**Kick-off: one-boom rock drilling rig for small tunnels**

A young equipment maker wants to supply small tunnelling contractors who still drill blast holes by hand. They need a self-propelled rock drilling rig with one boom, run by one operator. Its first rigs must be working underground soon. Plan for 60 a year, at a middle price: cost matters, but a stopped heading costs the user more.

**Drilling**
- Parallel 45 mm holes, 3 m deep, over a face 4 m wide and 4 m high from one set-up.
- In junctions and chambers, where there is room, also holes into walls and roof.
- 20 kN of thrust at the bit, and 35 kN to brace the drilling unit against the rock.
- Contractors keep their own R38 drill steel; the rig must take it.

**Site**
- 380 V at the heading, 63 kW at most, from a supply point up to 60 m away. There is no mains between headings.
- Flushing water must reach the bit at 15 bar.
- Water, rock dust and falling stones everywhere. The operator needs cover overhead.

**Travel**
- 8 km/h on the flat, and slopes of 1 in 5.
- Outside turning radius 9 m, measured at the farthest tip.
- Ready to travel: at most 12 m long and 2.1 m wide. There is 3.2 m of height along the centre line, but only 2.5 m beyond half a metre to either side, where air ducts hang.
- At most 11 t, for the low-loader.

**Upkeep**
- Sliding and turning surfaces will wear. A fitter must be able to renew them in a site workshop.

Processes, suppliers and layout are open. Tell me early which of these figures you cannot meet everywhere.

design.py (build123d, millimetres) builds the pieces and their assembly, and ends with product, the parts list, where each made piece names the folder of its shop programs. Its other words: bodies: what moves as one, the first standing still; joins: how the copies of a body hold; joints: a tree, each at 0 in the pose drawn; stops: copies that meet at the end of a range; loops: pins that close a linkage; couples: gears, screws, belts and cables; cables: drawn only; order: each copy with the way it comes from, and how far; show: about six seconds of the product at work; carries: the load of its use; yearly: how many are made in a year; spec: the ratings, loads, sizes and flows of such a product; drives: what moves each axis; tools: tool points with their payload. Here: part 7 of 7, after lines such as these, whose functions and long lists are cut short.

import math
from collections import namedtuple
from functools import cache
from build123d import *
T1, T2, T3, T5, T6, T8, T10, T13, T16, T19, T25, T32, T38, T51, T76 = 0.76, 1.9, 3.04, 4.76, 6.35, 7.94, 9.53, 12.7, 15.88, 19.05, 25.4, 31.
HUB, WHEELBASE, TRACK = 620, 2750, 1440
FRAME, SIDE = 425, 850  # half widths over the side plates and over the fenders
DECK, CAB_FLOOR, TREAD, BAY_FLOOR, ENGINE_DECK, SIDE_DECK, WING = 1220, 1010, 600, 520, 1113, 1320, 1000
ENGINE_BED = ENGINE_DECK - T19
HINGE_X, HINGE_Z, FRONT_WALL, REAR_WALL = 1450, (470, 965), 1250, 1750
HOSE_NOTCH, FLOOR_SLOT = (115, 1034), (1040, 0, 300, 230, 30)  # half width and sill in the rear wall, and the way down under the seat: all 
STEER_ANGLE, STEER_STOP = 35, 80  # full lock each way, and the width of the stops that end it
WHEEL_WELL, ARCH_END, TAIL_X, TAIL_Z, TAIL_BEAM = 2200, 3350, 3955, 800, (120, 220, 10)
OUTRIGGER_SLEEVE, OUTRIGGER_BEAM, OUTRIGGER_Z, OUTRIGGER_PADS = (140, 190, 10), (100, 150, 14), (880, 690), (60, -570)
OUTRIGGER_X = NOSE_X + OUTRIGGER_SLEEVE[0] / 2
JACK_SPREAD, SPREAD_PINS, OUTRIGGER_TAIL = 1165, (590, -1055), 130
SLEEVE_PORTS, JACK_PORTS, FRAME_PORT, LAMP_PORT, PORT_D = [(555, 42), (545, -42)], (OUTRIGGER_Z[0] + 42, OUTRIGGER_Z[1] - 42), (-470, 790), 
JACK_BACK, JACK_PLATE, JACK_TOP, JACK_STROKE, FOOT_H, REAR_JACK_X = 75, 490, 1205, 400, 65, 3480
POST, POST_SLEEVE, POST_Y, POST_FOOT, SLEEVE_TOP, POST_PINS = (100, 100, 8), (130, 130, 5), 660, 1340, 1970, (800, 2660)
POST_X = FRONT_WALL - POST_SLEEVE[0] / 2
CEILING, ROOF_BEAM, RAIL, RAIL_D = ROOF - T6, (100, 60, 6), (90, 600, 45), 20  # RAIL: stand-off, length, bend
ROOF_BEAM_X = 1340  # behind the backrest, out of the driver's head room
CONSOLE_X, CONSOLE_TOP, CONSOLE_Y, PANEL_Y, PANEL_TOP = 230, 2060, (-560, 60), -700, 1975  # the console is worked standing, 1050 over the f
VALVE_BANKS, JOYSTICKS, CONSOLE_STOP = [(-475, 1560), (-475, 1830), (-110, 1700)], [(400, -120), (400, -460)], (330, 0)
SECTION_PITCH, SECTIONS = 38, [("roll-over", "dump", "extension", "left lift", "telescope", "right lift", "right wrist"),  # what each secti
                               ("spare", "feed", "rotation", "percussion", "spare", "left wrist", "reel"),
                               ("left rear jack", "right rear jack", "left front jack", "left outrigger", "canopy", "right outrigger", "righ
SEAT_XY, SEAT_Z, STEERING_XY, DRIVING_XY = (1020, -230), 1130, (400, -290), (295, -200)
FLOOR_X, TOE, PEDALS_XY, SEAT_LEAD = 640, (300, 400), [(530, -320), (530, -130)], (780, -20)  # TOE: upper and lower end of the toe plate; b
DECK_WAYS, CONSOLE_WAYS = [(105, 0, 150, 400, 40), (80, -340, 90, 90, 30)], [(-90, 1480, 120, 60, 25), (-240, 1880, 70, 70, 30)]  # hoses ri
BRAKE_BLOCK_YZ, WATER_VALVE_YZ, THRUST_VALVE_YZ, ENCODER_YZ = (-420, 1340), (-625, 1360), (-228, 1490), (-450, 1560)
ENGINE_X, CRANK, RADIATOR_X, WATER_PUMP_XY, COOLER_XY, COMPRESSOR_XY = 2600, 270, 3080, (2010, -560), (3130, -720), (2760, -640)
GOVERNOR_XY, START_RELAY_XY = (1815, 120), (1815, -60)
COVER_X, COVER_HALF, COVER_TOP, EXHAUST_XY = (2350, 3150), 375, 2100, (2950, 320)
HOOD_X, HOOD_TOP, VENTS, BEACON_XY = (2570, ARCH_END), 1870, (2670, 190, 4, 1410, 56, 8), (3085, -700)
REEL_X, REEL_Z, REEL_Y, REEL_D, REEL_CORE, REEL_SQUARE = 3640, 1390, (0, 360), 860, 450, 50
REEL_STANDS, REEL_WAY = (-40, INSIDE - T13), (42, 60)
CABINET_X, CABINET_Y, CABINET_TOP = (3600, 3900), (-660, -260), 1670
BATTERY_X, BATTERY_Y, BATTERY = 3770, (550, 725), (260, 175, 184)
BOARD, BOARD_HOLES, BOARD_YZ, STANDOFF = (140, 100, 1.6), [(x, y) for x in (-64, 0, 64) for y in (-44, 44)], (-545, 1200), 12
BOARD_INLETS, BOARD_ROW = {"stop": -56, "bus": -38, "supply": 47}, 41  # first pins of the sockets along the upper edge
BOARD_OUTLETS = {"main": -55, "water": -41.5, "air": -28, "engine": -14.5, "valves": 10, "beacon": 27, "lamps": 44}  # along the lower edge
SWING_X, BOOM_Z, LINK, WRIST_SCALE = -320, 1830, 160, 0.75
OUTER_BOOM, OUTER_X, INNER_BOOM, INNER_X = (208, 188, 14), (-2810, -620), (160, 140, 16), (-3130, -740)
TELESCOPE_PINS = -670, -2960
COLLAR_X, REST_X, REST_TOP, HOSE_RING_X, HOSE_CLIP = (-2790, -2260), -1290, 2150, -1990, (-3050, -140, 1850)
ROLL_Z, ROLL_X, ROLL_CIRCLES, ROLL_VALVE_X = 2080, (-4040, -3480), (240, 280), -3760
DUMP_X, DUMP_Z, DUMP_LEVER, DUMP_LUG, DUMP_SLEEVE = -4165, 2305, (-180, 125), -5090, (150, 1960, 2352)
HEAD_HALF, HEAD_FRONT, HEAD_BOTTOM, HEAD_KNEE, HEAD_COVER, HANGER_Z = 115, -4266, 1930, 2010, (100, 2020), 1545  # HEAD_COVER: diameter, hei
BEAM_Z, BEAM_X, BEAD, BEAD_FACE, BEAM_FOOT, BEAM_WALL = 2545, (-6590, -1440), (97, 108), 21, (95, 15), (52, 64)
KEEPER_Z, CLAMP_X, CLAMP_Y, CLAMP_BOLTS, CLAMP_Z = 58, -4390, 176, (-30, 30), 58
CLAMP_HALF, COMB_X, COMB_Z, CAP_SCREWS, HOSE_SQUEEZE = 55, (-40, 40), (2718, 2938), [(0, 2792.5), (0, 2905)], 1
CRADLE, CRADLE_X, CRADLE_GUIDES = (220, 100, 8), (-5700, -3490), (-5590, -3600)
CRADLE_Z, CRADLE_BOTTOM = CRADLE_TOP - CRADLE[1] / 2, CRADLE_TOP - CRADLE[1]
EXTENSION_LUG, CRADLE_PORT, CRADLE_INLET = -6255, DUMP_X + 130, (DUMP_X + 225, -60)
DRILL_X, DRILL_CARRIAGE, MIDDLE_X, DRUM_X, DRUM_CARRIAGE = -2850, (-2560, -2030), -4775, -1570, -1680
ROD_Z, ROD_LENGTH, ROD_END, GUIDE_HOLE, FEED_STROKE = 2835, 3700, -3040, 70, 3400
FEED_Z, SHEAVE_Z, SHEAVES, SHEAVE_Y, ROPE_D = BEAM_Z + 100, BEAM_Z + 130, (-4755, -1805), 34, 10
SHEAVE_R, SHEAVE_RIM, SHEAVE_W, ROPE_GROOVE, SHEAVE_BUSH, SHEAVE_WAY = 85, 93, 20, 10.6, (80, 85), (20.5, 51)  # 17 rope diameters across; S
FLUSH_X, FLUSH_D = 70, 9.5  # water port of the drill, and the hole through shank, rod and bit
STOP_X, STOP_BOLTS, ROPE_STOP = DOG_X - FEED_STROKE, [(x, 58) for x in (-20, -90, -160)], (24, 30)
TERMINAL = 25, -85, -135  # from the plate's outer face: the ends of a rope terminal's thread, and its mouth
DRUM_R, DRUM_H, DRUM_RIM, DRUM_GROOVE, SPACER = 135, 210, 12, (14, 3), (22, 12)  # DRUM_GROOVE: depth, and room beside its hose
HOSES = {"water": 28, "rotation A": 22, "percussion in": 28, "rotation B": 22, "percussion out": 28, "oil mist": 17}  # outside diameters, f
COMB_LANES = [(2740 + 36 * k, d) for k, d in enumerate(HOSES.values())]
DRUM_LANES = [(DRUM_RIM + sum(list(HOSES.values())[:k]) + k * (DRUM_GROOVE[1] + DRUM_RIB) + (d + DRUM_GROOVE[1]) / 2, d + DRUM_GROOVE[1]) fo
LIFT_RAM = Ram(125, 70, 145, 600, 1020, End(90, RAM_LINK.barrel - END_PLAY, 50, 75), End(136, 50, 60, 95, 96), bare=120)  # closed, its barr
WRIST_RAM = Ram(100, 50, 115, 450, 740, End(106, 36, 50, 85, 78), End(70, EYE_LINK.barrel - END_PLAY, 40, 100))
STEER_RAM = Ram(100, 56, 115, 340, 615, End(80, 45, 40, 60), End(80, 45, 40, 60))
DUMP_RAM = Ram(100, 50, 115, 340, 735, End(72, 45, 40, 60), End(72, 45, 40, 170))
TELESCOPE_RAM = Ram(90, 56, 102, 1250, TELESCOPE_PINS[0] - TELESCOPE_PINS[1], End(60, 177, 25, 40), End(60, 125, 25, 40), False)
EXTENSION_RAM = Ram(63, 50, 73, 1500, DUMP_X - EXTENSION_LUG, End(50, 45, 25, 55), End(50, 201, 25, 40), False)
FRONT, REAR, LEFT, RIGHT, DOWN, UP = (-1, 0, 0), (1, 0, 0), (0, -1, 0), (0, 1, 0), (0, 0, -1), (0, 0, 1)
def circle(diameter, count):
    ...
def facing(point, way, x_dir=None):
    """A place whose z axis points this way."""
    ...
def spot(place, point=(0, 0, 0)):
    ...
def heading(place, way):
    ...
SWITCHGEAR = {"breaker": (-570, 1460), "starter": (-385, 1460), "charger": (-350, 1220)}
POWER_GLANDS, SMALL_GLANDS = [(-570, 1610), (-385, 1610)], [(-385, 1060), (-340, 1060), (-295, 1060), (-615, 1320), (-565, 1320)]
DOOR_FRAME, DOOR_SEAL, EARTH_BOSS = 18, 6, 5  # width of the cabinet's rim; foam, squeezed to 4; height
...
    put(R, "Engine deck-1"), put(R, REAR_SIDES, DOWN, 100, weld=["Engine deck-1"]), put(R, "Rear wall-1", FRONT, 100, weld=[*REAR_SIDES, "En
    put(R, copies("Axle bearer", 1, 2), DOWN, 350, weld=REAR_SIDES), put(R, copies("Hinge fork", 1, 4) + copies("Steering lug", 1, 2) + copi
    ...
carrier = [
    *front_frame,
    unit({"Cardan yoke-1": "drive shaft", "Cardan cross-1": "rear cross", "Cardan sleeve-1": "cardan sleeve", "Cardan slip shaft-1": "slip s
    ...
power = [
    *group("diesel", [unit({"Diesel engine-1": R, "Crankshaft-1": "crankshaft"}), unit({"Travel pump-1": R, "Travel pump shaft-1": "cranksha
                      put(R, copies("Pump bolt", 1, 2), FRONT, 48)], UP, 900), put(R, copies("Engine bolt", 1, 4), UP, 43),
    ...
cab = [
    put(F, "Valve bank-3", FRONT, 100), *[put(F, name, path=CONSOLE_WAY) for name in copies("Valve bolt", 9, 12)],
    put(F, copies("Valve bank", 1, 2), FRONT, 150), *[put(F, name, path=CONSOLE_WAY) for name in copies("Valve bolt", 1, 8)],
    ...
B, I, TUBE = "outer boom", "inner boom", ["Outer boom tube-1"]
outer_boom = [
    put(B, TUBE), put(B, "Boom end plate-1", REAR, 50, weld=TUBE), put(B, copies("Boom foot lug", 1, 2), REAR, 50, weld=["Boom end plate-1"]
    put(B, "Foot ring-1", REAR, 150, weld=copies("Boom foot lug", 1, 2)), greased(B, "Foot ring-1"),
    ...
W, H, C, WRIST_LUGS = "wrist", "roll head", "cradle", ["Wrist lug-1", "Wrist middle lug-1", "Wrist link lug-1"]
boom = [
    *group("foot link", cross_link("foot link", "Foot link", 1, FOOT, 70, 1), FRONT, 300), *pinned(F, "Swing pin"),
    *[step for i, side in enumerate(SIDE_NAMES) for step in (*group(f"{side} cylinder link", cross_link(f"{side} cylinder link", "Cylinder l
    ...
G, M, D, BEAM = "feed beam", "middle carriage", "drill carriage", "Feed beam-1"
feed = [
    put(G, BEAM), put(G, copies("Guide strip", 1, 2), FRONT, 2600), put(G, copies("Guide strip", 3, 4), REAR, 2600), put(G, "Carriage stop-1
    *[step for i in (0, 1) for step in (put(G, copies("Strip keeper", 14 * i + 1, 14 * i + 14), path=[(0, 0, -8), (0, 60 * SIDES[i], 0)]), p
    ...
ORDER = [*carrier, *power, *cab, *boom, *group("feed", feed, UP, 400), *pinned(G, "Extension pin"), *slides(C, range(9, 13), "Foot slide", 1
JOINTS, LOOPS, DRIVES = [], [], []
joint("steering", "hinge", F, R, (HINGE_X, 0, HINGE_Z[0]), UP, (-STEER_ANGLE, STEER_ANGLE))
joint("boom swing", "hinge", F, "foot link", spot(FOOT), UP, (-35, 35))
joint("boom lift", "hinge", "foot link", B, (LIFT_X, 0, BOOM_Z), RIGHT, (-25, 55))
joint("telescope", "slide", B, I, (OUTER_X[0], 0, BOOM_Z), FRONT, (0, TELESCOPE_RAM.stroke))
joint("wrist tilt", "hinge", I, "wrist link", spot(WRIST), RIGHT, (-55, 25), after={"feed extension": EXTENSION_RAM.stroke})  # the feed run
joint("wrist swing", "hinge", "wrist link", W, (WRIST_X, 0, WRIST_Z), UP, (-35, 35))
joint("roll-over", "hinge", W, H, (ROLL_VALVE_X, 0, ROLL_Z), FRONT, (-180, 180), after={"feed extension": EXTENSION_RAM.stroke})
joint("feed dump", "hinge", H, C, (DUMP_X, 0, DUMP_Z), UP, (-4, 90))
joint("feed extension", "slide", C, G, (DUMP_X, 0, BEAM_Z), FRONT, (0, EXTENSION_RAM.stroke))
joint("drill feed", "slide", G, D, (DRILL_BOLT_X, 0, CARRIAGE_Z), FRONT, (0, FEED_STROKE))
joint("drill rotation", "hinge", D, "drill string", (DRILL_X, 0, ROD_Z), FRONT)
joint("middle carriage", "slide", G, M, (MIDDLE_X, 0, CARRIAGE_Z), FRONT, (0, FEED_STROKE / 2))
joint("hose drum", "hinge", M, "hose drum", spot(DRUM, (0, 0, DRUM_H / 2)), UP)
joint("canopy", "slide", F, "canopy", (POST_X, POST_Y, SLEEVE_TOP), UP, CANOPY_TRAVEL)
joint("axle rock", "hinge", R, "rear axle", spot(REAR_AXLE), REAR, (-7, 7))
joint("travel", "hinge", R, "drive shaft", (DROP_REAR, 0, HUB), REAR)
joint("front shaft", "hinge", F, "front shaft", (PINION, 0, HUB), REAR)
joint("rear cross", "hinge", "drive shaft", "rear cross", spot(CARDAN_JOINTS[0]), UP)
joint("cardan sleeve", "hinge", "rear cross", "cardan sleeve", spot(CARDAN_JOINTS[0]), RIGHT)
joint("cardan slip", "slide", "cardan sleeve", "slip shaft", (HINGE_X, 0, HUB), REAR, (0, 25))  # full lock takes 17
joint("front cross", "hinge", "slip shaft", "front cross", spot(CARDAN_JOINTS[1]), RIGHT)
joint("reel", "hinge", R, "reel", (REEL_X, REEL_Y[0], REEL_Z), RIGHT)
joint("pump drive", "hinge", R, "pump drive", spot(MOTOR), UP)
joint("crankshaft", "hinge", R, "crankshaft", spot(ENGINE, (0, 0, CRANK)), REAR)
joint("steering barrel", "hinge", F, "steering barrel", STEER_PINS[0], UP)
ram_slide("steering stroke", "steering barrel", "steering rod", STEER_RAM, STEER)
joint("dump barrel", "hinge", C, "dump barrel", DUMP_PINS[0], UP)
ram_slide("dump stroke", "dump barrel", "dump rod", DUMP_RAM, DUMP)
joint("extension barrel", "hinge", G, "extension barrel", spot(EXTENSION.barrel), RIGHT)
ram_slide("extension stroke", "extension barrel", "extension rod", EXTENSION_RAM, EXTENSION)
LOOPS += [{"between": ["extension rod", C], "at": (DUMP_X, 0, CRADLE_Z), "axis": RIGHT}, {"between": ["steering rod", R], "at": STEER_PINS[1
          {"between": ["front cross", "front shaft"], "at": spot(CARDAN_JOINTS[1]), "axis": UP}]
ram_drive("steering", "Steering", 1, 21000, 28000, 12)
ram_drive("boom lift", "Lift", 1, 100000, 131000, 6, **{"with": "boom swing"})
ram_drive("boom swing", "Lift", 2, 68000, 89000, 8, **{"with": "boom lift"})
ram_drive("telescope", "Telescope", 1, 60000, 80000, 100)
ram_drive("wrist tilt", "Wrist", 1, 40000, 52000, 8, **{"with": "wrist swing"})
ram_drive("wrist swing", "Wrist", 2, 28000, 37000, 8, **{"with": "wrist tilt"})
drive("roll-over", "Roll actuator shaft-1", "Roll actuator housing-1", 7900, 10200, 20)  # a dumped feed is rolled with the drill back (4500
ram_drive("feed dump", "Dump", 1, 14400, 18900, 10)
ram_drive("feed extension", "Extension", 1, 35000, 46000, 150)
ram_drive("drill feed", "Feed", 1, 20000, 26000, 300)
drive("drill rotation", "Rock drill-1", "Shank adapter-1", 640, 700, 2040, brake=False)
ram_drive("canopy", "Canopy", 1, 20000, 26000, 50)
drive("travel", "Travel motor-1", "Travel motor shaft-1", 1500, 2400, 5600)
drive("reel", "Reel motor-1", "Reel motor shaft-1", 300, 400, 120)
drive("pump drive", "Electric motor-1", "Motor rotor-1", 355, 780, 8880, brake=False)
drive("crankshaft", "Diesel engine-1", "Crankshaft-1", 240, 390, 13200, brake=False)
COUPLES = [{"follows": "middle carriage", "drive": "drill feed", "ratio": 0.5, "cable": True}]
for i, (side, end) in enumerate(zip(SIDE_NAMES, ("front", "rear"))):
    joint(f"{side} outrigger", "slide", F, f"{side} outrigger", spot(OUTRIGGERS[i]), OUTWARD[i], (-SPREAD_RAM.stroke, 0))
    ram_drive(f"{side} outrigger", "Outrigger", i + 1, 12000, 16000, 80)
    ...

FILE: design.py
# ---------------------------------------------------------------- hoses, ropes and cables
# 380 V, 125 A: trailing cable on the reel, slip ring, 3 x 70 mm2 and 35 mm2 earth to the 160 A breaker, whose handle is outside, then to the starter, whose contactors feed
#     the 55 kW motor (60 A in each of its six leads, 7 x 25 mm2), the water pump and the compressor (4 kW, 8.5 A each, 4 x 2.5 mm2), and to the charger.
#     Each motor is earthed by a core of its cable. The starter's phase-sequence relay holds all three motors off while a phase is swapped or missing.
# 24 V, 20 A: two batteries in series, charged from the mains or by the alternator, feed the starter motor through the isolator (2 x 50 mm2), and the
#     controller board through the isolator's 30 A fuse and its own of 20 A (2 x 4 mm2).
#     Its outputs: the coils of the main, water and air contactors and the engine's run solenoid (0.5 A each), valves (4 A), lamps (5.6 A), beacon (0.4 A), bus units and encoders (1.6 A, fuse 3 A).
#     Both stop buttons lie in series in both channels of the safety relay, which stays off until it is reset at the driving panel. Its contacts, behind a 7.5 A fuse,
#     feed the board's rail for coils and valves, which the controller also reads. Without that rail the travel pump goes to neutral and the parking brakes come on.
#     The safety relay takes its own 24 V (A1) from that fuse, and its 0 V (A2) by a lead of 1.5 mm2 from the charger's minus terminal.
#     The control cable takes RS-485, 24 V, the valves' rail, both stop channels, reset and the key's start lead to the junction box, and on to radio receiver, joystick,
#     keypad, driving panel, travel pedal, seat switch, gas sensor, encoder module, valve banks, thrust valve, brake block and water valve; branches go to the controls of travel pump
#     and motor, and to the engine controller. That takes the throttle's setting from the bus, reads the engine's speed pickup, and drives its governor actuator (4 A).
#     The key's start lead works only the start relay's coil (0.15 A). Relay (30 A to the starter's solenoid, 6 mm2) and engine controller are fed from the starter's terminals, each through its own fuse.
#     The encoder module supplies and reads the eleven SSI encoders (ENCODERS, 50 mA each, 6 x 0.25 mm2, screened); by them the controller holds the feed parallel and limits joints and thrust.
# Oil, 190 L/min or 210 bar, 50 kW at most: tank, drilling pump, valve banks, cooler with filter, tank. On diesel the gear pump feeds the same line.
#     Each of the 19 users has its valve section (SECTIONS), its twin hose and, in the same sleeve, its encoder's lead, which leaves it at the valve; steering and brake block have priority.
#     The travel motor has a closed loop, whose flushing oil goes through both cases and the radiator's oil core to the tank.
#     The pedal meters the accumulators' oil to each axle's service brakes; the brake block's solenoid valve holds the spring brakes off.
# Water, 66 L/min, goes through the water valve, and oil mist straight from the compressor, into the boom's sleeve and to the drill: water to its flushing head, mist to its back head.
# Twin hoses and bundles are drawn as one line, without their fittings, elbows, tees and check valves
CABLES, HINGE_ARCH, EARTH_WIRE = [], 0.008, "#9acd32 rubber"  # HINGE_ARCH: slope of a line's arch for each mm that it lies off the hinge's axis; full lock does not use up its slack
ENCODERS = "left lift", "right lift", "left wrist", "right wrist", "telescope", "roll-over", "dump", "extension", "feed", "reel", "steering"
LANES = {"pressure": (32, 1062), "return": (-34, 1062), "water": (-72, 1052), "reel": (-72, 1078), "oil mist": (-97, 1050), "control": (-97, 1072),
         "left jack": (62, 1050), "right jack": (62, 1070), "service brake": (80, 1050), "parking brake": (80, 1070)}  # y and z in the rear wall's notch


def cable(d, *way, finish="black rubber"):
    """way: a body's name, then the points that move with it; a point may add the direction in which it is passed."""
    points = []
    for item in way:
        if isinstance(item, str):
            body = item
        else:
            points.append((body, Vector(item[:3]), item[3:]))
    steps = [(b[1] - a[1]).normalized() for a, b in zip(points, points[1:])]
    ways = [Vector(*given) if given else before + after for (_, _, given), before, after in zip(points, steps[:1] + steps, steps + steps[-1:])]
    CABLES.append({"d": d, "finish": finish, "through": [[body, list(p), list(w.normalized())] for (body, p, _), w in zip(points, ways)]})


def port(lie, ram, way, x=50, y=0, z=19):
    """Where a hose meets a cylinder's valve block, and its direction there."""
    return *spot(lie.barrel, (ram.base.neck + x, y, ram.tube / 2 + z)), heading(lie.barrel, way)


def valve(user, way=FRONT, low=False):
    """The upper or lower work port of the section that serves this user."""
    bank, users = next((place, users) for place, users in zip(VALVES, SECTIONS) if user in users)
    return *spot(bank, (SECTION_PITCH * (users.index(user) - (len(users) - 1) / 2), 26 if low else -26, 117)), way


def ring(y, z):
    return HOSE_RING_X + T13 / 2, y, z, FRONT


def socket(name, way, out=0):
    """The plug on one of the board's sockets, or a point in front of it."""
    x, y = (BOARD_INLETS[name], BOARD_ROW) if name in BOARD_INLETS else (BOARD_OUTLETS[name], -BOARD_ROW)
    return *spot(GEAR["board"], (x + 2.5, y, STANDOFF + BOARD[2] + 12 + out)), way


def nozzle(tank, opening, turn=1):
    """The end of a tank's connector, leaving it or (turn = -1) arriving."""
    place = tank * facing(*opening[:2])
    return *spot(place, (0, 0, 25)), heading(place, (0, 0, turn))


def glanded(yz, way):
    """Straight through one of the cabinet's glands."""
    return [(CABINET_X[0] + x, *yz, way) for x in (-50, 20)[::way[0]]]


def lug_end(k, turn=1):
    place = EARTHS[k - 1][1]
    return *spot(place, (31.5, 0, EARTH_BOSS + 5.6)), heading(place, (turn, 0, 0))


def half_turn(radius):
    return [Vector(0, radius).rotate(Axis.Z, -turn) for turn in range(0, 181, 45)]


def hinge_loop(line):
    """From the rear wall's notch in an arch over the upper pin, and down through the floor under the seat."""
    y, z = LANES[line]
    slope = HINGE_ARCH * abs(y)
    flank = lambda s: (HINGE_X + s * 180, y, z + 65 * slope, (-1, 0, s * slope))
    return R, (REAR_WALL + 10, y, z, FRONT), flank(1), F, flank(-1), (FLOOR_SLOT[0] - 10, y, z - 60, (-1, 0, -0.4)), (720, y, z - 140, FRONT)


def rising(line, x, deck_y):
    """On under the floor, and up through the deck ahead of the console."""
    y, z = LANES[line]
    return (x + 270, (y + 3 * deck_y) / 4, z - 135, (-1, (deck_y - y) / 600, 0.1)), (x, deck_y, DECK - T19, UP)


def through_wall(dy, dz=0):
    """A lead's way from the valves' side of the console wall to the driver's."""
    return CONSOLE_X, CONSOLE_WAYS[0][0] + dy, CONSOLE_WAYS[0][1] + dz, REAR


# The boom's sleeve, with the hoses for drill and feed; it slides through ring and hanger, and its loop, like those of the other hoses, has slack for the telescope's stroke
SAG = (F, (-883, -250, 1045), (-1107, -210, 955), (-1320, -160, 850), B, (-1560, -95, 790), (-1735, -35, 920), (-1760, 0, 1130))
SLEEVE_MOUTH = -120, -440, 1500
cable(90, F, valve("rotation", (-1, 0, -0.7)), (-10, -475, 1690), SLEEVE_MOUTH, (-364, -410, 1300), (-690, -330, 1115), *SAG, (-1735, 10, 1400, UP), ring(15, 1640), (-2190, 55, 1545), (-2170, 190, 1320),
      (-2110, 340, 1020), I, (-2290, 420, 880), (-2580, 430, 1070), (-2740, 370, 1430), (-2890, 260, 1720), (-3150, 210, 1880), W, (-3464, 120, 1772), (-3660, 70, 1670), H, (-3920, 20, 1570),
      (HEAD_FRONT - T10 / 2, 0, HANGER_Z, (-1, 0, -0.05)), (-4585, 10, 1490), (-4876, 40, 1438), G, (-5168, 80, 1541), (-5392, 130, 1811), (-5502, 170, 2136), (-5510, 195, 2390), (-5300, 200, 2620), (-4760, 200, 2730))
cable(108, *SAG, finish="#8e2246 rubber")  # wear sleeve
for user, d in (("percussion", 40), ("feed", 18)):
    cable(d, F, valve(user, (-1, 0, -0.7)), (-10, valve(user)[1], 1690), SLEEVE_MOUTH)
for name, (z, d), (lane, _), (dy, dz) in zip(HOSES, COMB_LANES, DRUM_LANES, sorted(circle(56, len(HOSES)), key=lambda p: p[1])):
    clamped, wrap, height = DRUM_R + d / 2 - HOSE_SQUEEZE / 2, DRUM_R + d / 2 + 1, DRUM.position.Z + lane
    inlet = [(DRILL_X + 870, -45, height + (2810 - height) / 5, (-1, 0.5, 0))]  # the back head has the ports for oil and mist
    if name == "water":  # on to the flushing head, along the side away from the hose clamp
        inlet = [(DRILL_X + 760, -136, ROD_Z - 58, FRONT), (DRILL_X + 250, -136, ROD_Z - 58, FRONT), (DRILL_X + 110, -135, ROD_Z - 25), (DRILL_X + FLUSH_X, -56, ROD_Z, RIGHT)]
    cable(d, G, (-4760, 200 + dy, 2730 + dz, REAR), (CLAMP_X - 60, clamped, z, REAR), (CLAMP_X + 60, clamped, z, REAR),
          M, *[(DRUM_X + p.X, p.Y, height, tuple(p.rotate(Axis.Z, -90))) for p in half_turn(wrap)], (DRUM_CARRIAGE - 90, -wrap, height, FRONT), D, *inlet)
cable(18, G, (-4760, 200, 2730, REAR), (-4560, 215, 2660), (-4300, 215, 2610, REAR), (-2000, 160, 2605, REAR), (-1400, 150, 2615, REAR), (-1315, 75, 2625, LEFT), (BEAM_X[1] + 46, 0, FEED_Z, FRONT))  # feed cylinder, through its rod
# Pull and return rope: from the drill carriage round a sheave on the feed cylinder to an end of the beam
for s, stop, sheave, end in zip(SIDES, ROPE_STOPS, SHEAVES, ROPE_ENDS):
    y = s * SHEAVE_Y
    cable(ROPE_D, D, (*spot(stop, (0, 0, ROPE_STOP[1])), (s, 0, 0)), M, *[(sheave + s * p.X, y, SHEAVE_Z + p.Y, (s * p.Y, 0, -p.X)) for p in half_turn(SHEAVE_R)],
          G, (*spot(end, (0, 0, TERMINAL[2])), (-s, 0, 0)), finish="steel")

# Roll actuator, dump and extension cylinders
BUNDLE, WRIST_TIE = (-10, -535, 1540), (-3500, 20, 1822)
for user in ("roll-over", "extension"):
    cable(22, F, valve(user), (*BUNDLE, (-1, 0, -0.4)))
cable(40, F, valve("dump"), BUNDLE, (-329, -500, 1330), (-741, -440, 1113), (-1127, -350, 1036), B, (-1473, -240, 1119), (-1714, -130, 1367), (-1830, -60, 1560), ring(-40, 1595),
      (-2120, -45, 1530), (-2110, 50, 1260), (-2160, 150, 890), I, (-2480, 180, 770), (-2840, 160, 910), (-3030, 100, 1280), (-3060, 65, 1690), (-3040, 65, 1760, UP))
cable(30, I, (-3040, 65, 1760, DOWN), (-3100, -60, 1600), W, (-3280, -130, 1700), (*WRIST_TIE, FRONT))
cable(22, W, (*WRIST_TIE, FRONT), (-3707, -10, 1768), H, (-3918, 40, 1804), (-4010, 150, 1920), (-3950, 200, 2110), (-3800, 150, 2205), (ROLL_VALVE_X, 40, ROLL_Z + 135, LEFT))  # roll-over
# The loop to the cradle hangs half-way round the dump's arc, so that its inlet is as far away at both ends of it
INLET = *CRADLE_INLET, CRADLE_BOTTOM + CRADLE[2], UP
cable(26, W, (*WRIST_TIE, FRONT), (-3660, 110, 1760), H, (-3790, 190, 1840), (-3760, 280, 2020), (-3640, 310, 2230, (0, -0.3, 1)), C, (CRADLE_INLET[0] + 50, CRADLE_INLET[1], CRADLE_BOTTOM - 40, FRONT), INLET)
cable(20, C, INLET, (CRADLE_INLET[0] - 50, CRADLE_INLET[1], CRADLE_Z, FRONT), (DUMP_X + EXTENSION_RAM.tip.eye / 2, CRADLE_INLET[1], CRADLE_Z, FRONT))  # extension: into the eye of the hollow rod
cable(20, C, INLET, (CRADLE_INLET[0] - 25, -10, CRADLE_Z, (-1, 1, 0)), (CRADLE_PORT, CRADLE[0] / 2 - CRADLE[2], CRADLE_Z, RIGHT), (DUMP_X + 20, 190, CRADLE_Z, FRONT), (-4500, 150, 2440), (-4724, 130, 2410), (-4860, 170, 2320),
      "dump barrel", port(DUMP, DUMP_RAM, DOWN))  # dump

# Wrist, lift and telescope cylinders
WRIST_UNION = -3500, -175, 1875
cable(22, F, valve("left wrist", low=True), (10, -385, 1730), (-112, -375, 1516), (-369, -365, 1385), (-590, -350, 1555), B, (-700, -250, 1750), (-981, -160, 1787), (-1383, -160, 1770), (-1580, -290, 1800),
      (-1740, -330, 1660), (-1800, -190, 1545), (-1890, -20, 1560), ring(10, 1570), (-2130, -5, 1500), (-2160, -60, 1280), (-2230, 20, 880), I, (-2640, 50, 710), (-3070, -10, 900), (-3326, -110, 1442), W, (-3450, -160, 1730), (*WRIST_UNION, UP))
cable(22, W, (*WRIST_UNION, DOWN), (-3440, -220, 1775), I, (-3280, -260, 1760), (*HOSE_CLIP, (1, 0, 0.25)), (-2796, -250, 1926), (-2540, -320, 2060), "left wrist barrel", port(TILT[0], WRIST_RAM, LEFT, 50, 30, 10))
cable(18, F, valve("right wrist", low=True), (20, -270, 1520), (20, 265, 1490), (-100, 365, 1450), (-500, 340, 1370), (-965, 60, 1200), B, (-1400, -10, 1249), (-1688, 60, 1393), (-1860, 60, 1570), ring(50, 1585),
      (-2200, 90, 1640), (-2330, 140, 1460), (-2400, 200, 1150), I, (-2620, 230, 1010), (-2790, 250, 1330), (-2700, 260, 1850), (-2540, 240, 2070), "right wrist barrel", port(TILT[1], WRIST_RAM, RIGHT, 50, -30, 10))
for s, side, lie in zip(SIDES, SIDE_NAMES, LIFT):
    over = lambda z: [(20, -300, z), (20, 270, z)] if s > 0 else []  # behind the support ribs to the right side
    cable(22, F, valve(f"{side} lift", low=True), *over(1560), (-130, s * 385, 1530), (-352, s * 400, 1420), (-535, s * 375, 1639), B, (-560, s * 240, 1856), (-768, s * 150, 1930), (-1091, s * 150, 1886),
          f"{side} lift barrel", port(lie, LIFT_RAM, DOWN, barrel_length(LIFT_RAM) - 35, 0, 17))
    cable(22, F, valve(f"{side} lift"), *over(1610), (-150, s * 365, 1650), (-380, s * 335, 1740), f"{side} lift barrel", (-560, s * 255, 1745), port(lie, LIFT_RAM, DOWN))
    cable(14, F, valve("telescope", low=s < 0), (45, -330, 1720), (25, s * 60 - 80, 1880), (0, s * 90, 2005), (-110, s * 120, 2030, FRONT), (-330, s * 170, 2030), B, (-500, s * 170, 1900), (-550, s * 115, 1840),
          (OUTER_X[1] + T25, s * 82, BOOM_Z, FRONT), (TELESCOPE_PINS[0] + TELESCOPE_RAM.base.eye / 2, s * 82, BOOM_Z, FRONT))

# Lines across the centre hinge, where they run in sleeves against chafing and bursts
BANK_END, JUNCTION = VALVE_BANKS[2][0] + len(SECTIONS[2]) * SECTION_PITCH / 2, (262, *SENSORS["junction"])
leads = lambda dy: [(165, -90 + dy, 1400), through_wall(dy), (275, -90 + dy, 1600), (JUNCTION[0], -90 + dy, JUNCTION[2] - 35, UP)]  # from the deck to the junction box
PRESSURE_TEE = 2050, -250, 955
cable(38, R, (2050, -570, 960, RIGHT), (2050, -412, 935, RIGHT), (*PRESSURE_TEE, (0, 1, 0.2)), *hinge_loop("pressure"), *rising("pressure", 110, 160), (150, 205, 1560), (175, BANK_END, 1727, LEFT))
cable(45, R, (3020, -700, 1520, RIGHT), (2960, -520, 1500), (2850, -378, 1470), (2650, -320, 1460), (2320, -305, 1400), (2130, -215, 1170), (1980, -85, 1075), *hinge_loop("return"), *rising("return", 115, 100),
      (150, 145, 1540), (175, BANK_END, 1672, LEFT))
cable(28, R, (2140, -560, 783, UP), (2110, -500, 860), (2040, -412, 865), (1970, -250, 930), (1895, -110, 1030), *hinge_loop("water"), *rising("water", 62, -358), (40, -450, 1315), (50, -570, 1325),
      (*spot(WATER_VALVE, (0, 35, 80)), REAR))
cable(28, F, (*spot(WATER_VALVE, (0, -35, 80)), FRONT), (30, -590, 1440), SLEEVE_MOUTH)
cable(17, R, (2700, -530, 1529, RIGHT), (2640, -378, 1540), (2300, -270, 1480), (2050, -250, 1110), (1920, -135, 1052), *hinge_loop("oil mist"), *rising("oil mist", 55, -320), (20, -370, 1440), SLEEVE_MOUTH)
LOOM, BUS_TEE = (3700, -400, 1040, RIGHT), (2300, -200, 900)
cable(17, R, LOOM, *glanded(SMALL_GLANDS[1], FRONT), (3400, -320, 1020), (3100, -300, 985), BUS_TEE, (2000, -165, 1045), *hinge_loop("control"), *rising("control", 140, -90), *leads(0), finish="grey rubber")
cable(20, R, (3595, -150, 1343), (3420, -180, 1080), (3000, -240, 930), (2300, -150, 950), (2000, -120, 1040), *hinge_loop("reel"), *rising("reel", 85, -315), (45, -330, 1480), (40, -345, 1720), valve("reel", REAR, True))
for s, side in zip(SIDES, SIDE_NAMES):
    jack_port = valve(f"{side} rear jack", REAR, True)
    cable(14, R, (REAR_JACK_X, s * (FRAME + JACK_BACK - 47.5), JACK_PORTS[0], (0, -s, 0)), (REAR_JACK_X, -360 if s < 0 else -100, JACK_PORTS[0], (0, -s, 0)), (3380, -250, JACK_PORTS[0] - 10 * s),
          (3000, 20, 880 + 10 * s), (2300, 125, 930 + 10 * s), (2000, 95, 1040 + 10 * s), *hinge_loop(f"{side} jack"), *rising(f"{side} jack", 60, -165 + 10 * s), (60, jack_port[1], 1600), jack_port)

# Front frame: outriggers, jacks and canopy
for i, (s, side) in enumerate(zip(SIDES, SIDE_NAMES)):
    down = lambda start: (F, start, (60, start[1], 1600), (60, start[1], DECK - T19, DOWN))
    (jack_y, jack_z), (ram_y, ram_z) = [spot(OUTRIGGERS[i], (0, *p))[1:] for p in SLEEVE_PORTS]
    wall = OUTRIGGER_X + OUTRIGGER_SLEEVE[0] / 2
    cable(14, *down(valve(f"{side} front jack", low=True)), (-100, -s * 150, 1000), (-400, -s * 260, 830), (FRAME_PORT[0], -s * 412, FRAME_PORT[1] - s * 12, (0, -s, 0)), (-520, jack_y, (jack_z + FRAME_PORT[1]) / 2),
          (wall, jack_y, jack_z, FRONT), (OUTRIGGER_X, jack_y + s * 70, jack_z, OUTWARD[i]), f"{side} outrigger", (OUTRIGGER_X, s * (JACK_SPREAD - 47.5), jack_z, OUTWARD[i]))
    cable(14, *down(valve(f"{side} outrigger", low=True)), (-100, -s * 180, 960), (-390, -s * 280, 790), (FRAME_PORT[0], -s * 412, FRAME_PORT[1] + s * 12, (0, -s, 0)), (-530, ram_y, (ram_z + FRAME_PORT[1]) / 2),
          (wall, ram_y, ram_z, FRONT), (*spot(OUTRIGGERS[i], (15, SLEEVE_PORTS[1][0], -20)), heading(OUTRIGGERS[i], (-3, 0, 4))))  # into the cylinder's end cap
    post = lambda dy: [(300, s * 100 + dy, 980), (800, s * 360 + dy, 930), (1030, s * 412, 850 + 3 * dy, OUTWARD[i]), (1020, s * 590, 720 + 3 * dy), (POST_X - POST_SLEEVE[0] / 2, s * POST_Y + dy, TREAD + 30, REAR)]
    cable(14, *down(valve("canopy", low=True)), *post(-5), (POST_X, s * POST_Y, TREAD + 95, UP), (POST_X, s * POST_Y, POST_PINS[0] - 22, UP))
    cable(8, F, *[(x, y, z, *[-Vector(w) for w in way]) for x, y, z, *way in leads(20 + 6 * s)[::-1]], (150, -70 + 6 * s, DECK - T19, DOWN), *post(8), (POST_X - 33, s * POST_Y, TREAD + 75, UP), "canopy", (POST_X - 33, s * POST_Y, POST_FOOT, UP),
          (POST_X - 30, s * POST_Y, LAMP_PORT - 22, UP), (POST_X - 48, s * POST_Y, LAMP_PORT, FRONT), (900, s * 640, CEILING - 15, FRONT), (250, s * 610, CEILING - 15, FRONT), spot(LAMPS[i], (20, 0, -30)))
    cable(8, "canopy", spot(LAMPS[i], (0, -s * 30, -30)), (75, s * 450, CEILING - 20), spot(LAMPS[i + 2], (0, s * 26, -25)))
cable(8, "canopy", spot(LAMPS[0], (20, 15, -30)), (300, -570, CEILING - 15), (1150, -570, CEILING - 30), (ROOF_BEAM_X, -580, CEILING - 80, REAR), spot(LAMPS[4], (12, 0, -25)))

# Console: the bus from unit to unit, and the stop button's two channels
UNDER = CONSOLE_TOP - T5
for (x, y), z in zip((*JOYSTICKS, DRIVING_XY), (1945, 1915, 1955)):
    cable(8, F, (JUNCTION[0] + 15, JUNCTION[1] - 65, z, LEFT), (x - 10, min(y, -195) + 10, UNDER - 90), (x, y, UNDER - 30, UP), (x, y, CONSOLE_TOP, UP), finish="grey rubber")
cable(8, F, (262, -150, 1895, DOWN), (262, -350, 1800), (262, -570, 1850, LEFT), finish="grey rubber")
cable(8, F, (262, -140, 1965, UP), (262, -200, 2005), (262, -265, 1995, LEFT), finish="grey rubber")
cable(8, F, (293, -70, 1930, REAR), (CONSOLE_STOP[0], -20, 1950), spot(STOPS[0], (0, 0, -EMERGENCY_STOP_DEEP)), finish="grey rubber")
cable(10, F, (262, -45, 1895, DOWN), (275, -45, 1600), (CONSOLE_X, -45, CONSOLE_WAYS[0][1], FRONT), (190, -45, 1540), (203, -45, 1645, UP), finish="grey rubber")
cable(8, F, (*PEDALS_XY[1], CAB_FLOOR, DOWN), (430, -125, 950), (220, -115, 1010), (150, -112, DECK - T19, UP), *leads(-22), finish="grey rubber")
cable(6, F, (900, -150, SEAT_Z + 50, FRONT), (SEAT_LEAD[0], -70, 1130), (*SEAT_LEAD, CAB_FLOOR, DOWN), (650, -40, 960), (250, -110, 1010), (150, -124, DECK - T19, UP), *leads(-34), finish="grey rubber")  # seat switch
for y, z in VALVE_BANKS[:2]:  # oil and bus from bank to bank
    ends = lambda x: [(x, 2 * VALVE_BANKS[2][0] - BANK_END, 1700 + (z - 1700) / 5, LEFT), (x, y + BANK_END - VALVE_BANKS[2][0], z - (z - 1700) / 5, LEFT)]
    cable(32, F, *ends(160), finish="steel")
    cable(10, F, *ends(200), finish="grey rubber")
cable(8, F, (203, -530, 1505, DOWN), (200, -520, 1380), (190, -500, 1305, RIGHT), finish="grey rubber")  # brake block
cable(8, F, (203, -570, 1505, DOWN), (195, -610, 1425, DOWN), finish="grey rubber")  # water valve
cable(8, F, (203, -200, 1645, DOWN), (203, -200, THRUST_VALVE_YZ[1] + 45, DOWN), finish="grey rubber")  # thrust valve, and its pilot lines to the two banks
for (y, z), dy in zip(VALVE_BANKS, (-45, -30)):
    cable(10, F, (165, THRUST_VALVE_YZ[0] + dy, THRUST_VALVE_YZ[1] + 45, UP), (145, y + BANK_END - VALVE_BANKS[2][0], z + 48, LEFT))
cable(8, F, (275, -150, 1895, DOWN), (275, -330, 1740), (275, ENCODER_YZ[0] + 20, ENCODER_YZ[1] + 55, DOWN), finish="grey rubber")  # encoder module, and a lead from each user's hoses
STEERING_DROP = 90, -175, 1400
for k, user in enumerate(ENCODERS):
    row, start = 7 * (k - len(ENCODERS) // 2), STEERING_DROP if user == "steering" else valve(user, low=user in ("left wrist", "right wrist", "reel"))
    cable(6, F, start, (70, -160, 1510 + row), through_wall(row - 12, 18), (290, -230, ENCODER_YZ[1] + row - 20, LEFT), (265, ENCODER_YZ[0] + 75, ENCODER_YZ[1] + row, LEFT), finish="grey rubber")

# Steering: on the driver's side of the console wall its hoses run in a burst sleeve
WAY_Y, WAY_Z = CONSOLE_WAYS[1][:2]
steering = lambda dy: [(*spot(CONTROLS[2], (dy, -88, -160)), FRONT), (CONSOLE_X, WAY_Y + dy, WAY_Z, FRONT)]
cable(24, F, *steering(13), (150, -170, 1885), (185, -60, 1865), (203, 10, 1755, DOWN))
cable(24, F, *steering(-13), (90, -250, 1850), (35, -210, 1680), STEERING_DROP, (95, -175, DECK - T19, DOWN), (230, -80, 1000), (600, 40, 875), (860, 50, 860), "steering barrel", port(STEER, STEER_RAM, DOWN))
cable(58, F, *steering(0), finish="#3a3a3c rubber")

# Brakes: pressure to the brake block, the accumulators' two circuits to the pedal, and a service and a parking line to each axle
cable(12, F, (142, -420, 1505, DOWN), (145, -420, 1330, DOWN))
from_block = lambda y, x, deck_y: (F, (140, y, 1305, FRONT), (x, deck_y, DECK - T19, DOWN))
cable(16, *from_block(-360, 108, -350), (240, -340, 1000), (450, -325, 930), (*PEDALS_XY[0], CAB_FLOOR, UP))
cable(12, F, (PEDALS_XY[0][0], PEDALS_XY[0][1] + 16, CAB_FLOOR, DOWN), (400, -200, 900), (100, 20, 900), (0, 60, HUB + 159, DOWN))
cable(12, *from_block(-400, 92, -372), (60, -250, 950), (0, -60, HUB + 159, DOWN))
for line, pad_y, start in (("service brake", -60, [(580, -150, 870), (PEDALS_XY[0][0], PEDALS_XY[0][1] - 16, CAB_FLOOR, UP)]), ("parking brake", 60, [*rising("parking brake", 110, -325), (140, -345, 1305, REAR)])):
    cable(12, "rear axle", (WHEELBASE, pad_y, HUB + 159, UP), R, (2560, pad_y + 100, 900), (2280, 150, 930 + pad_y / 6), (2000, 115, 1040 + pad_y / 6), *hinge_loop(line), *start)

# Rear frame: oil, fuel, coolant, water and exhaust
cable(22, R, (1905, -60, ENGINE_DECK + CRANK, LEFT), (1890, -200, 1320), (1905, -245, 1110, DOWN), (*PRESSURE_TEE, REAR))  # gear pump, into the pressure line
cable(28, R, (TAIL_X + 120, -730, WING + 16, FRONT), (3880, -730, WING + 16, FRONT), (3765, -730, 1150, UP), (3745, -730, 1540), (3620, -715, 1655), (3470, -600, 1530), (ARCH_END, -508, 1448, FRONT), (3260, -560, 1470),
      (3230, -700, 1480, LEFT))  # water from the mine, through the oil cooler to the pump
cable(28, R, (3020, -700, 1650, RIGHT), (2960, -500, 1640), (2850, -378, 1560), (2650, -335, 1530), (2320, -320, 1470), (2100, -200, 1160), (1960, -290, 930), (1945, -412, 870), (2040, -480, 830), (2150, -515, 765))
cable(60, R, (2700, 220, 1830, (0.4, 0.7, -0.6)), (2860, 325, 1620), (*EXHAUST_XY, 1300, DOWN), (*EXHAUST_XY, ENGINE_BED, DOWN), (3060, 300, 890), (3400, 250, 640), finish="steel")  # flexible exhaust pipe
cable(80, R, nozzle(TANKS[0], SUCTION_PORT), (2200, 450, 1300), (1950, 200, 1195), (1940, -200, 1185), (2030, -420, 1170), (2050, -500, 1085, (0, -0.4, -1)))
cable(22, R, (2140, 50, 971, UP), (2150, 70, 1130), (2140, 50, 1278, UP))  # flushing oil, from the travel motor's case to the pump's, the oil core and the tank
cable(22, R, (2070, -100, 1420, LEFT), (2150, -250, 1330), (2340, -335, 1215), (2650, -340, 1195), (2950, -335, 1180), (3100, -275, 1160), (3215, -240, 1300), (3240, -210, 1500), (RADIATOR_X + 85, -200, 1570, FRONT))
cable(22, R, (RADIATOR_X + 85, 250, 1790, REAR), (3300, 380, 1800), (3420, 580, 1770), (3400, 660, 1650), nozzle(TANKS[0], OIL_PORTS[0], -1))
for end in ((2230, -80, 930, RIGHT), (2020, -100, 1340, RIGHT)):  # bus and valves' rail to the controls of travel motor and pump
    cable(8, R, (*BUS_TEE, FRONT), (end[0] - 10, -170, end[2] - 20), end, finish="grey rubber")
cable(25, R, nozzle(TANKS[0], OIL_PORTS[1]), (2150, 480, 1420), (1910, 200, 1390), (1905, 60, ENGINE_DECK + CRANK, LEFT))

cable(45, R, (3230, -608, 1740, RIGHT), (3215, -400, 1810), (3205, -100, 1890), (3230, 200, 1900), (3390, 420, 1930), (3540, 550, 1780, DOWN), (3395, 560, 1633, FRONT), nozzle(TANKS[0], OIL_PORTS[2], -1))
cable(12, R, nozzle(TANKS[1], FUEL_PORT), (2150, 390, 1230), (2330, 290, 1400), (2450, 170, 1450, LEFT))
cable(38, R, (2890, -60, 1750, REAR), (2940, -60, 1850), (3030, -60, 1920, REAR))
cable(38, R, (2890, -100, 1290, REAR), (3030, -180, 1250, REAR))
for s in SIDES:
    cable(32, R, (2080, s * 45, 1278, DOWN), (2100, s * 45, 974, DOWN))

# Mains and 24 V
(BREAKER_Y, GEAR_Z), (STARTER_Y, _), WALL = SWITCHGEAR["breaker"], SWITCHGEAR["starter"], CABINET_X[0]
cable(37, R, (REEL_X, 560, REEL_Z + 65, UP), (3640, 470, 1830), (3540, 180, 1940), (3430, -250, 1850), (3410, -480, 1690), *glanded(POWER_GLANDS[0], REAR))
cable(37, R, *glanded(POWER_GLANDS[1], FRONT), (3300, -402, 1610, FRONT), (2540, -402, 1610, FRONT), (2400, -490, 1585), (2336, -678, 1570))
for phase in (-1, 0, 1):
    for y, top in ((BREAKER_Y, GEAR_Z + 82), (STARTER_Y, GEAR_Z + 85)):
        cable(14, R, (WALL + 20, y + 10 * phase, POWER_GLANDS[0][1], REAR), (WALL + 80, y + 35 * phase, top, DOWN))
    cable(14, R, (WALL + 105, BREAKER_Y + 35, GEAR_Z + 30 * phase, REAR), (WALL + 200, -470, GEAR_Z + 30 * phase, RIGHT), (WALL + 145, STARTER_Y - 25, GEAR_Z + 30 * phase, FRONT))
cable(10, R, (WALL + 50, -350, GEAR_Z - 85, DOWN), (WALL + 50, -350, 1315, DOWN))
CHARGER_POLES = [(WALL + 24, -415, z) for z in (1285, 1290)]  # plus, minus
for k, finish in enumerate(("red rubber", "black rubber")):
    terminal = spot(GEAR["board"], (BOARD_INLETS["supply"] - 5 * k, BOARD_ROW + 6, STANDOFF + 8))
    cable(4, R, (*CHARGER_POLES[k], LEFT), (*terminal, DOWN), finish=finish)
for k, coil in enumerate(("main", "water", "air")):
    cable(5, R, socket(coil, REAR), (WALL + 70, -570 + 12 * k, 1210), (WALL + 70, -450 + 12 * k, GEAR_Z - 85, UP), finish="grey rubber")
for name in ("bus", "engine", "valves", "lamps"):
    cable(6, R, socket(name, REAR), socket(name, DOWN, 60)[:2] + (1110,), LOOM, finish="grey rubber")
cable(6, R, (3100, -300, 985, FRONT), (2900, -200, 1020), (2745, -176, 1110), (2735, -172, 1253, UP), finish="grey rubber")  # the engine's run solenoid
for (x, y), edge, sign, load in ((GOVERNOR_XY, 45, 1, (2480, 160, 1253, UP)), (START_RELAY_XY, 35, -1, (2690, -172, 1253, UP))):  # to governor actuator and pickup, and to the starter's solenoid
    plug = lambda dy: [(x + edge, y + dy, ENGINE_DECK + 20, REAR), (2000, sign * 150 + dy, 1075), (2260, sign * 160 + dy / 2, 1040, REAR)]
    cable(8, R, *plug(-20), (load[0] - 90, sign * 165, 1060), load, finish="grey rubber")
    cable(10, R, *plug(0), (2640, -150, 1040), (2740, -160, 1253, UP), finish="red rubber")  # both poles, from the starter's terminals
    cable(6, R, *plug(20)[:2], (2270, sign * 40 - 110, 1020), BUS_TEE, finish="grey rubber")  # the bus, and the key's start lead
relay = lambda x, y: (*spot(SAFETY_RELAY, (x, y, 110)), LEFT)
cable(8, R, relay(-12, -30), (3790, -480, 1340), (3740, -590, 1260), socket("stop", FRONT), finish="grey rubber")  # its 24 V, and its contacts back to the board
cable(3, R, relay(-12, 0), (3805, -398, 1400), (3770, -395, 1345, FRONT), (3680, -400, 1345, FRONT), (3635, -440, 1320, DOWN), (*CHARGER_POLES[1], RIGHT))  # its 0 V
cable(8, R, relay(12, 0), (CABINET_STOP[0], -480, 1520), spot(STOPS[1], (0, 0, -EMERGENCY_STOP_DEEP)), finish="grey rubber")
cable(8, R, relay(-12, 30), (3830, -440, 1300), (3780, -430, 1100), LOOM, finish="grey rubber")  # both channels on to the console's button, and reset
cable(17, R, (WALL + 120, -430, GEAR_Z - 85, DOWN), (WALL + 130, -430, 1150), (WALL + 85, -395, 1080), *glanded(SMALL_GLANDS[0], FRONT), (3400, -370, 1030), (3000, -365, 1000), (2200, -340, 960), (2040, -412, 935, LEFT), (1925, -520, 880),
      (1900, -560, 798, DOWN))  # water pump
cable(17, R, (WALL + 120, -470, GEAR_Z - 85, DOWN), (WALL + 120, -560, 1315), *glanded(SMALL_GLANDS[3], FRONT), (3460, -570, 1360), (ARCH_END, -500, 1400, FRONT), (3100, -520, 1410), (2920, -600, 1490, FRONT))  # compressor
cable(10, R, socket("beacon", REAR), (WALL + 95, -530, 1220), (WALL + 70, -560, 1300), *glanded(SMALL_GLANDS[4], FRONT), (3460, -520, 1400), (ARCH_END, -475, 1450, FRONT), (3150, -600, 1700), (*BEACON_XY, HOOD_TOP - 25, UP), (*BEACON_XY, HOOD_TOP, UP))
MINUS, PLUS = [[(BATTERY_X + s * 100, y + 55, WING + BATTERY[2] + 18) for y in BATTERY_Y] for s in SIDES]
cable(12, R, (*PLUS[0], UP), (BATTERY_X, sum(BATTERY_Y) / 2 + 55, 1275), (*MINUS[1], DOWN))  # the series link
cable(14, R, (*MINUS[0], UP), (3600, 640, 1260), (ISOLATOR_XY[0], ISOLATOR_XY[1] - 30, WING + 80, DOWN))
cable(14, R, (*PLUS[1], UP), (BATTERY_X, 815, 1300), (3590, 780, 1270), (ISOLATOR_XY[0], ISOLATOR_XY[1] + 30, WING + 80, DOWN), finish="red rubber")
ISOLATED = lambda dz: [(ISOLATOR_XY[0] - 35, ISOLATOR_XY[1] - 30, 1030 + dz, FRONT), (3390, 600, 1130 + dz), (3362, 470, 1190 + dz), (3280, 400, 1160 + dz), (3200, 300, 1135 + dz), (3205, 0, 1130 + dz), (3210, -120, 1060 + dz)]  # ahead of the reel
for k, finish in enumerate(("black rubber", "red rubber")):
    cable(14, R, *ISOLATED(16 * k), (3000, -150 - 20 * k, 1000), (2780 - 60 * k, -165, 1110), (2770 - 60 * k, -160, 1253, UP), finish=finish)  # starter motor
cable(12, R, *ISOLATED(32)[:-1], (3300, -200, 1090), (3470, -290, 1060), *glanded(SMALL_GLANDS[2], REAR), (WALL + 60, -310, 1125, UP))  # 24 V to charger and board
cable(37, "reel", (REEL_X, REEL_Y[0] + T10 + REEL_WAY[1], REEL_Z - REEL_CORE / 2, UP), (REEL_X, REEL_Y[0] + T10 + REEL_WAY[1], REEL_Z - 180, UP), (REEL_X, REEL_STANDS[1] + T13 - 56, REEL_Z, RIGHT))

# Earth: from the supply's core to the cabinet, on to its door and the rear frame, and across the hinge
cable(10, R, (WALL + 20, POWER_GLANDS[0][0] - 12, POWER_GLANDS[0][1] - 8, REAR), (WALL + 60, -643, 1550, DOWN), (WALL + 40, -643, 1180, DOWN), lug_end(1, -1), finish=EARTH_WIRE)
cable(10, R, lug_end(7), (3830, -560, 1060), (3770, -580, 1140), (3760, -500, 1140), (3850, -510, 1050), lug_end(2, -1), finish=EARTH_WIRE)
cable(10, R, lug_end(3), (3750, -150, 1020), lug_end(4, -1), finish=EARTH_WIRE)
cable(10, R, lug_end(5), (1510, -130, 550, FRONT), F, lug_end(6, -1), finish=EARTH_WIRE)

product = {
    "name": "Single-boom hydraulic rock drilling rig",
    "yearly": 60,
    "pieces": PIECES,
    "bodies": BODIES,
    "joins": JOINS,
    "joints": JOINTS,
    "stops": [{"joint": "drill feed", "at": FEED_STROKE, "between": ["Stop dog-1", "Carriage stop-1"]},
              *[{"joint": "steering", "at": STEER_ANGLE * s, "between": ["Hinge fork-3", f"Steering stop-{k + 1}"]} for k, s in enumerate(SIDES)],
              *[{"joint": "axle rock", "at": 7 * s, "between": ["Axle housing-2", plate]} for s, plate in zip(SIDES, REAR_SIDES)]],
    "loops": LOOPS,
    "couples": COUPLES,
    "drives": DRIVES,
    "cables": CABLES,
    "order": ORDER,
    "carries": [{"on": ["Seat-1"], "newtons": 1200}],
    "tools": [{"on": "Drill bit-1", "at": [ROD_END - ROD_LENGTH - 60, 0, ROD_Z], "payload_kg": 0}],  # the boom's payload is the feed and drill as drawn; the bit bears only thrust
    "show": [{"move": {"boom lift": 28, "wrist tilt": -28, "boom swing": 20, "wrist swing": -20, "telescope": 800}, "seconds": 1.5},
             {"move": {"roll-over": 90, "feed extension": 900}, "seconds": 1.2},
             {"move": {"drill feed": FEED_STROKE, "drill rotation": 2880}, "seconds": 2, "steady": True},
             {"move": {"drill feed": 0, "feed extension": 0, "boom swing": 0, "wrist swing": 0}, "seconds": 1},
             {"move": {"feed dump": 70}, "seconds": 1.2}],
    "spec": {"grams": 9600000,
             "volts": 380, "watts": 63000, "loads": [{"on": "Drill bit-1", "newtons": 20000, "way": REAR}, {"on": "Stinger-1", "newtons": 35000, "way": REAR}],
             "flows": [{"of": "water", "bar": 15, "in": [DRILL_X + FLUSH_X, -50, ROD_Z], "out": [ROD_END - ROD_LENGTH - 60, 0, ROD_Z], "bore": 8}]},
}
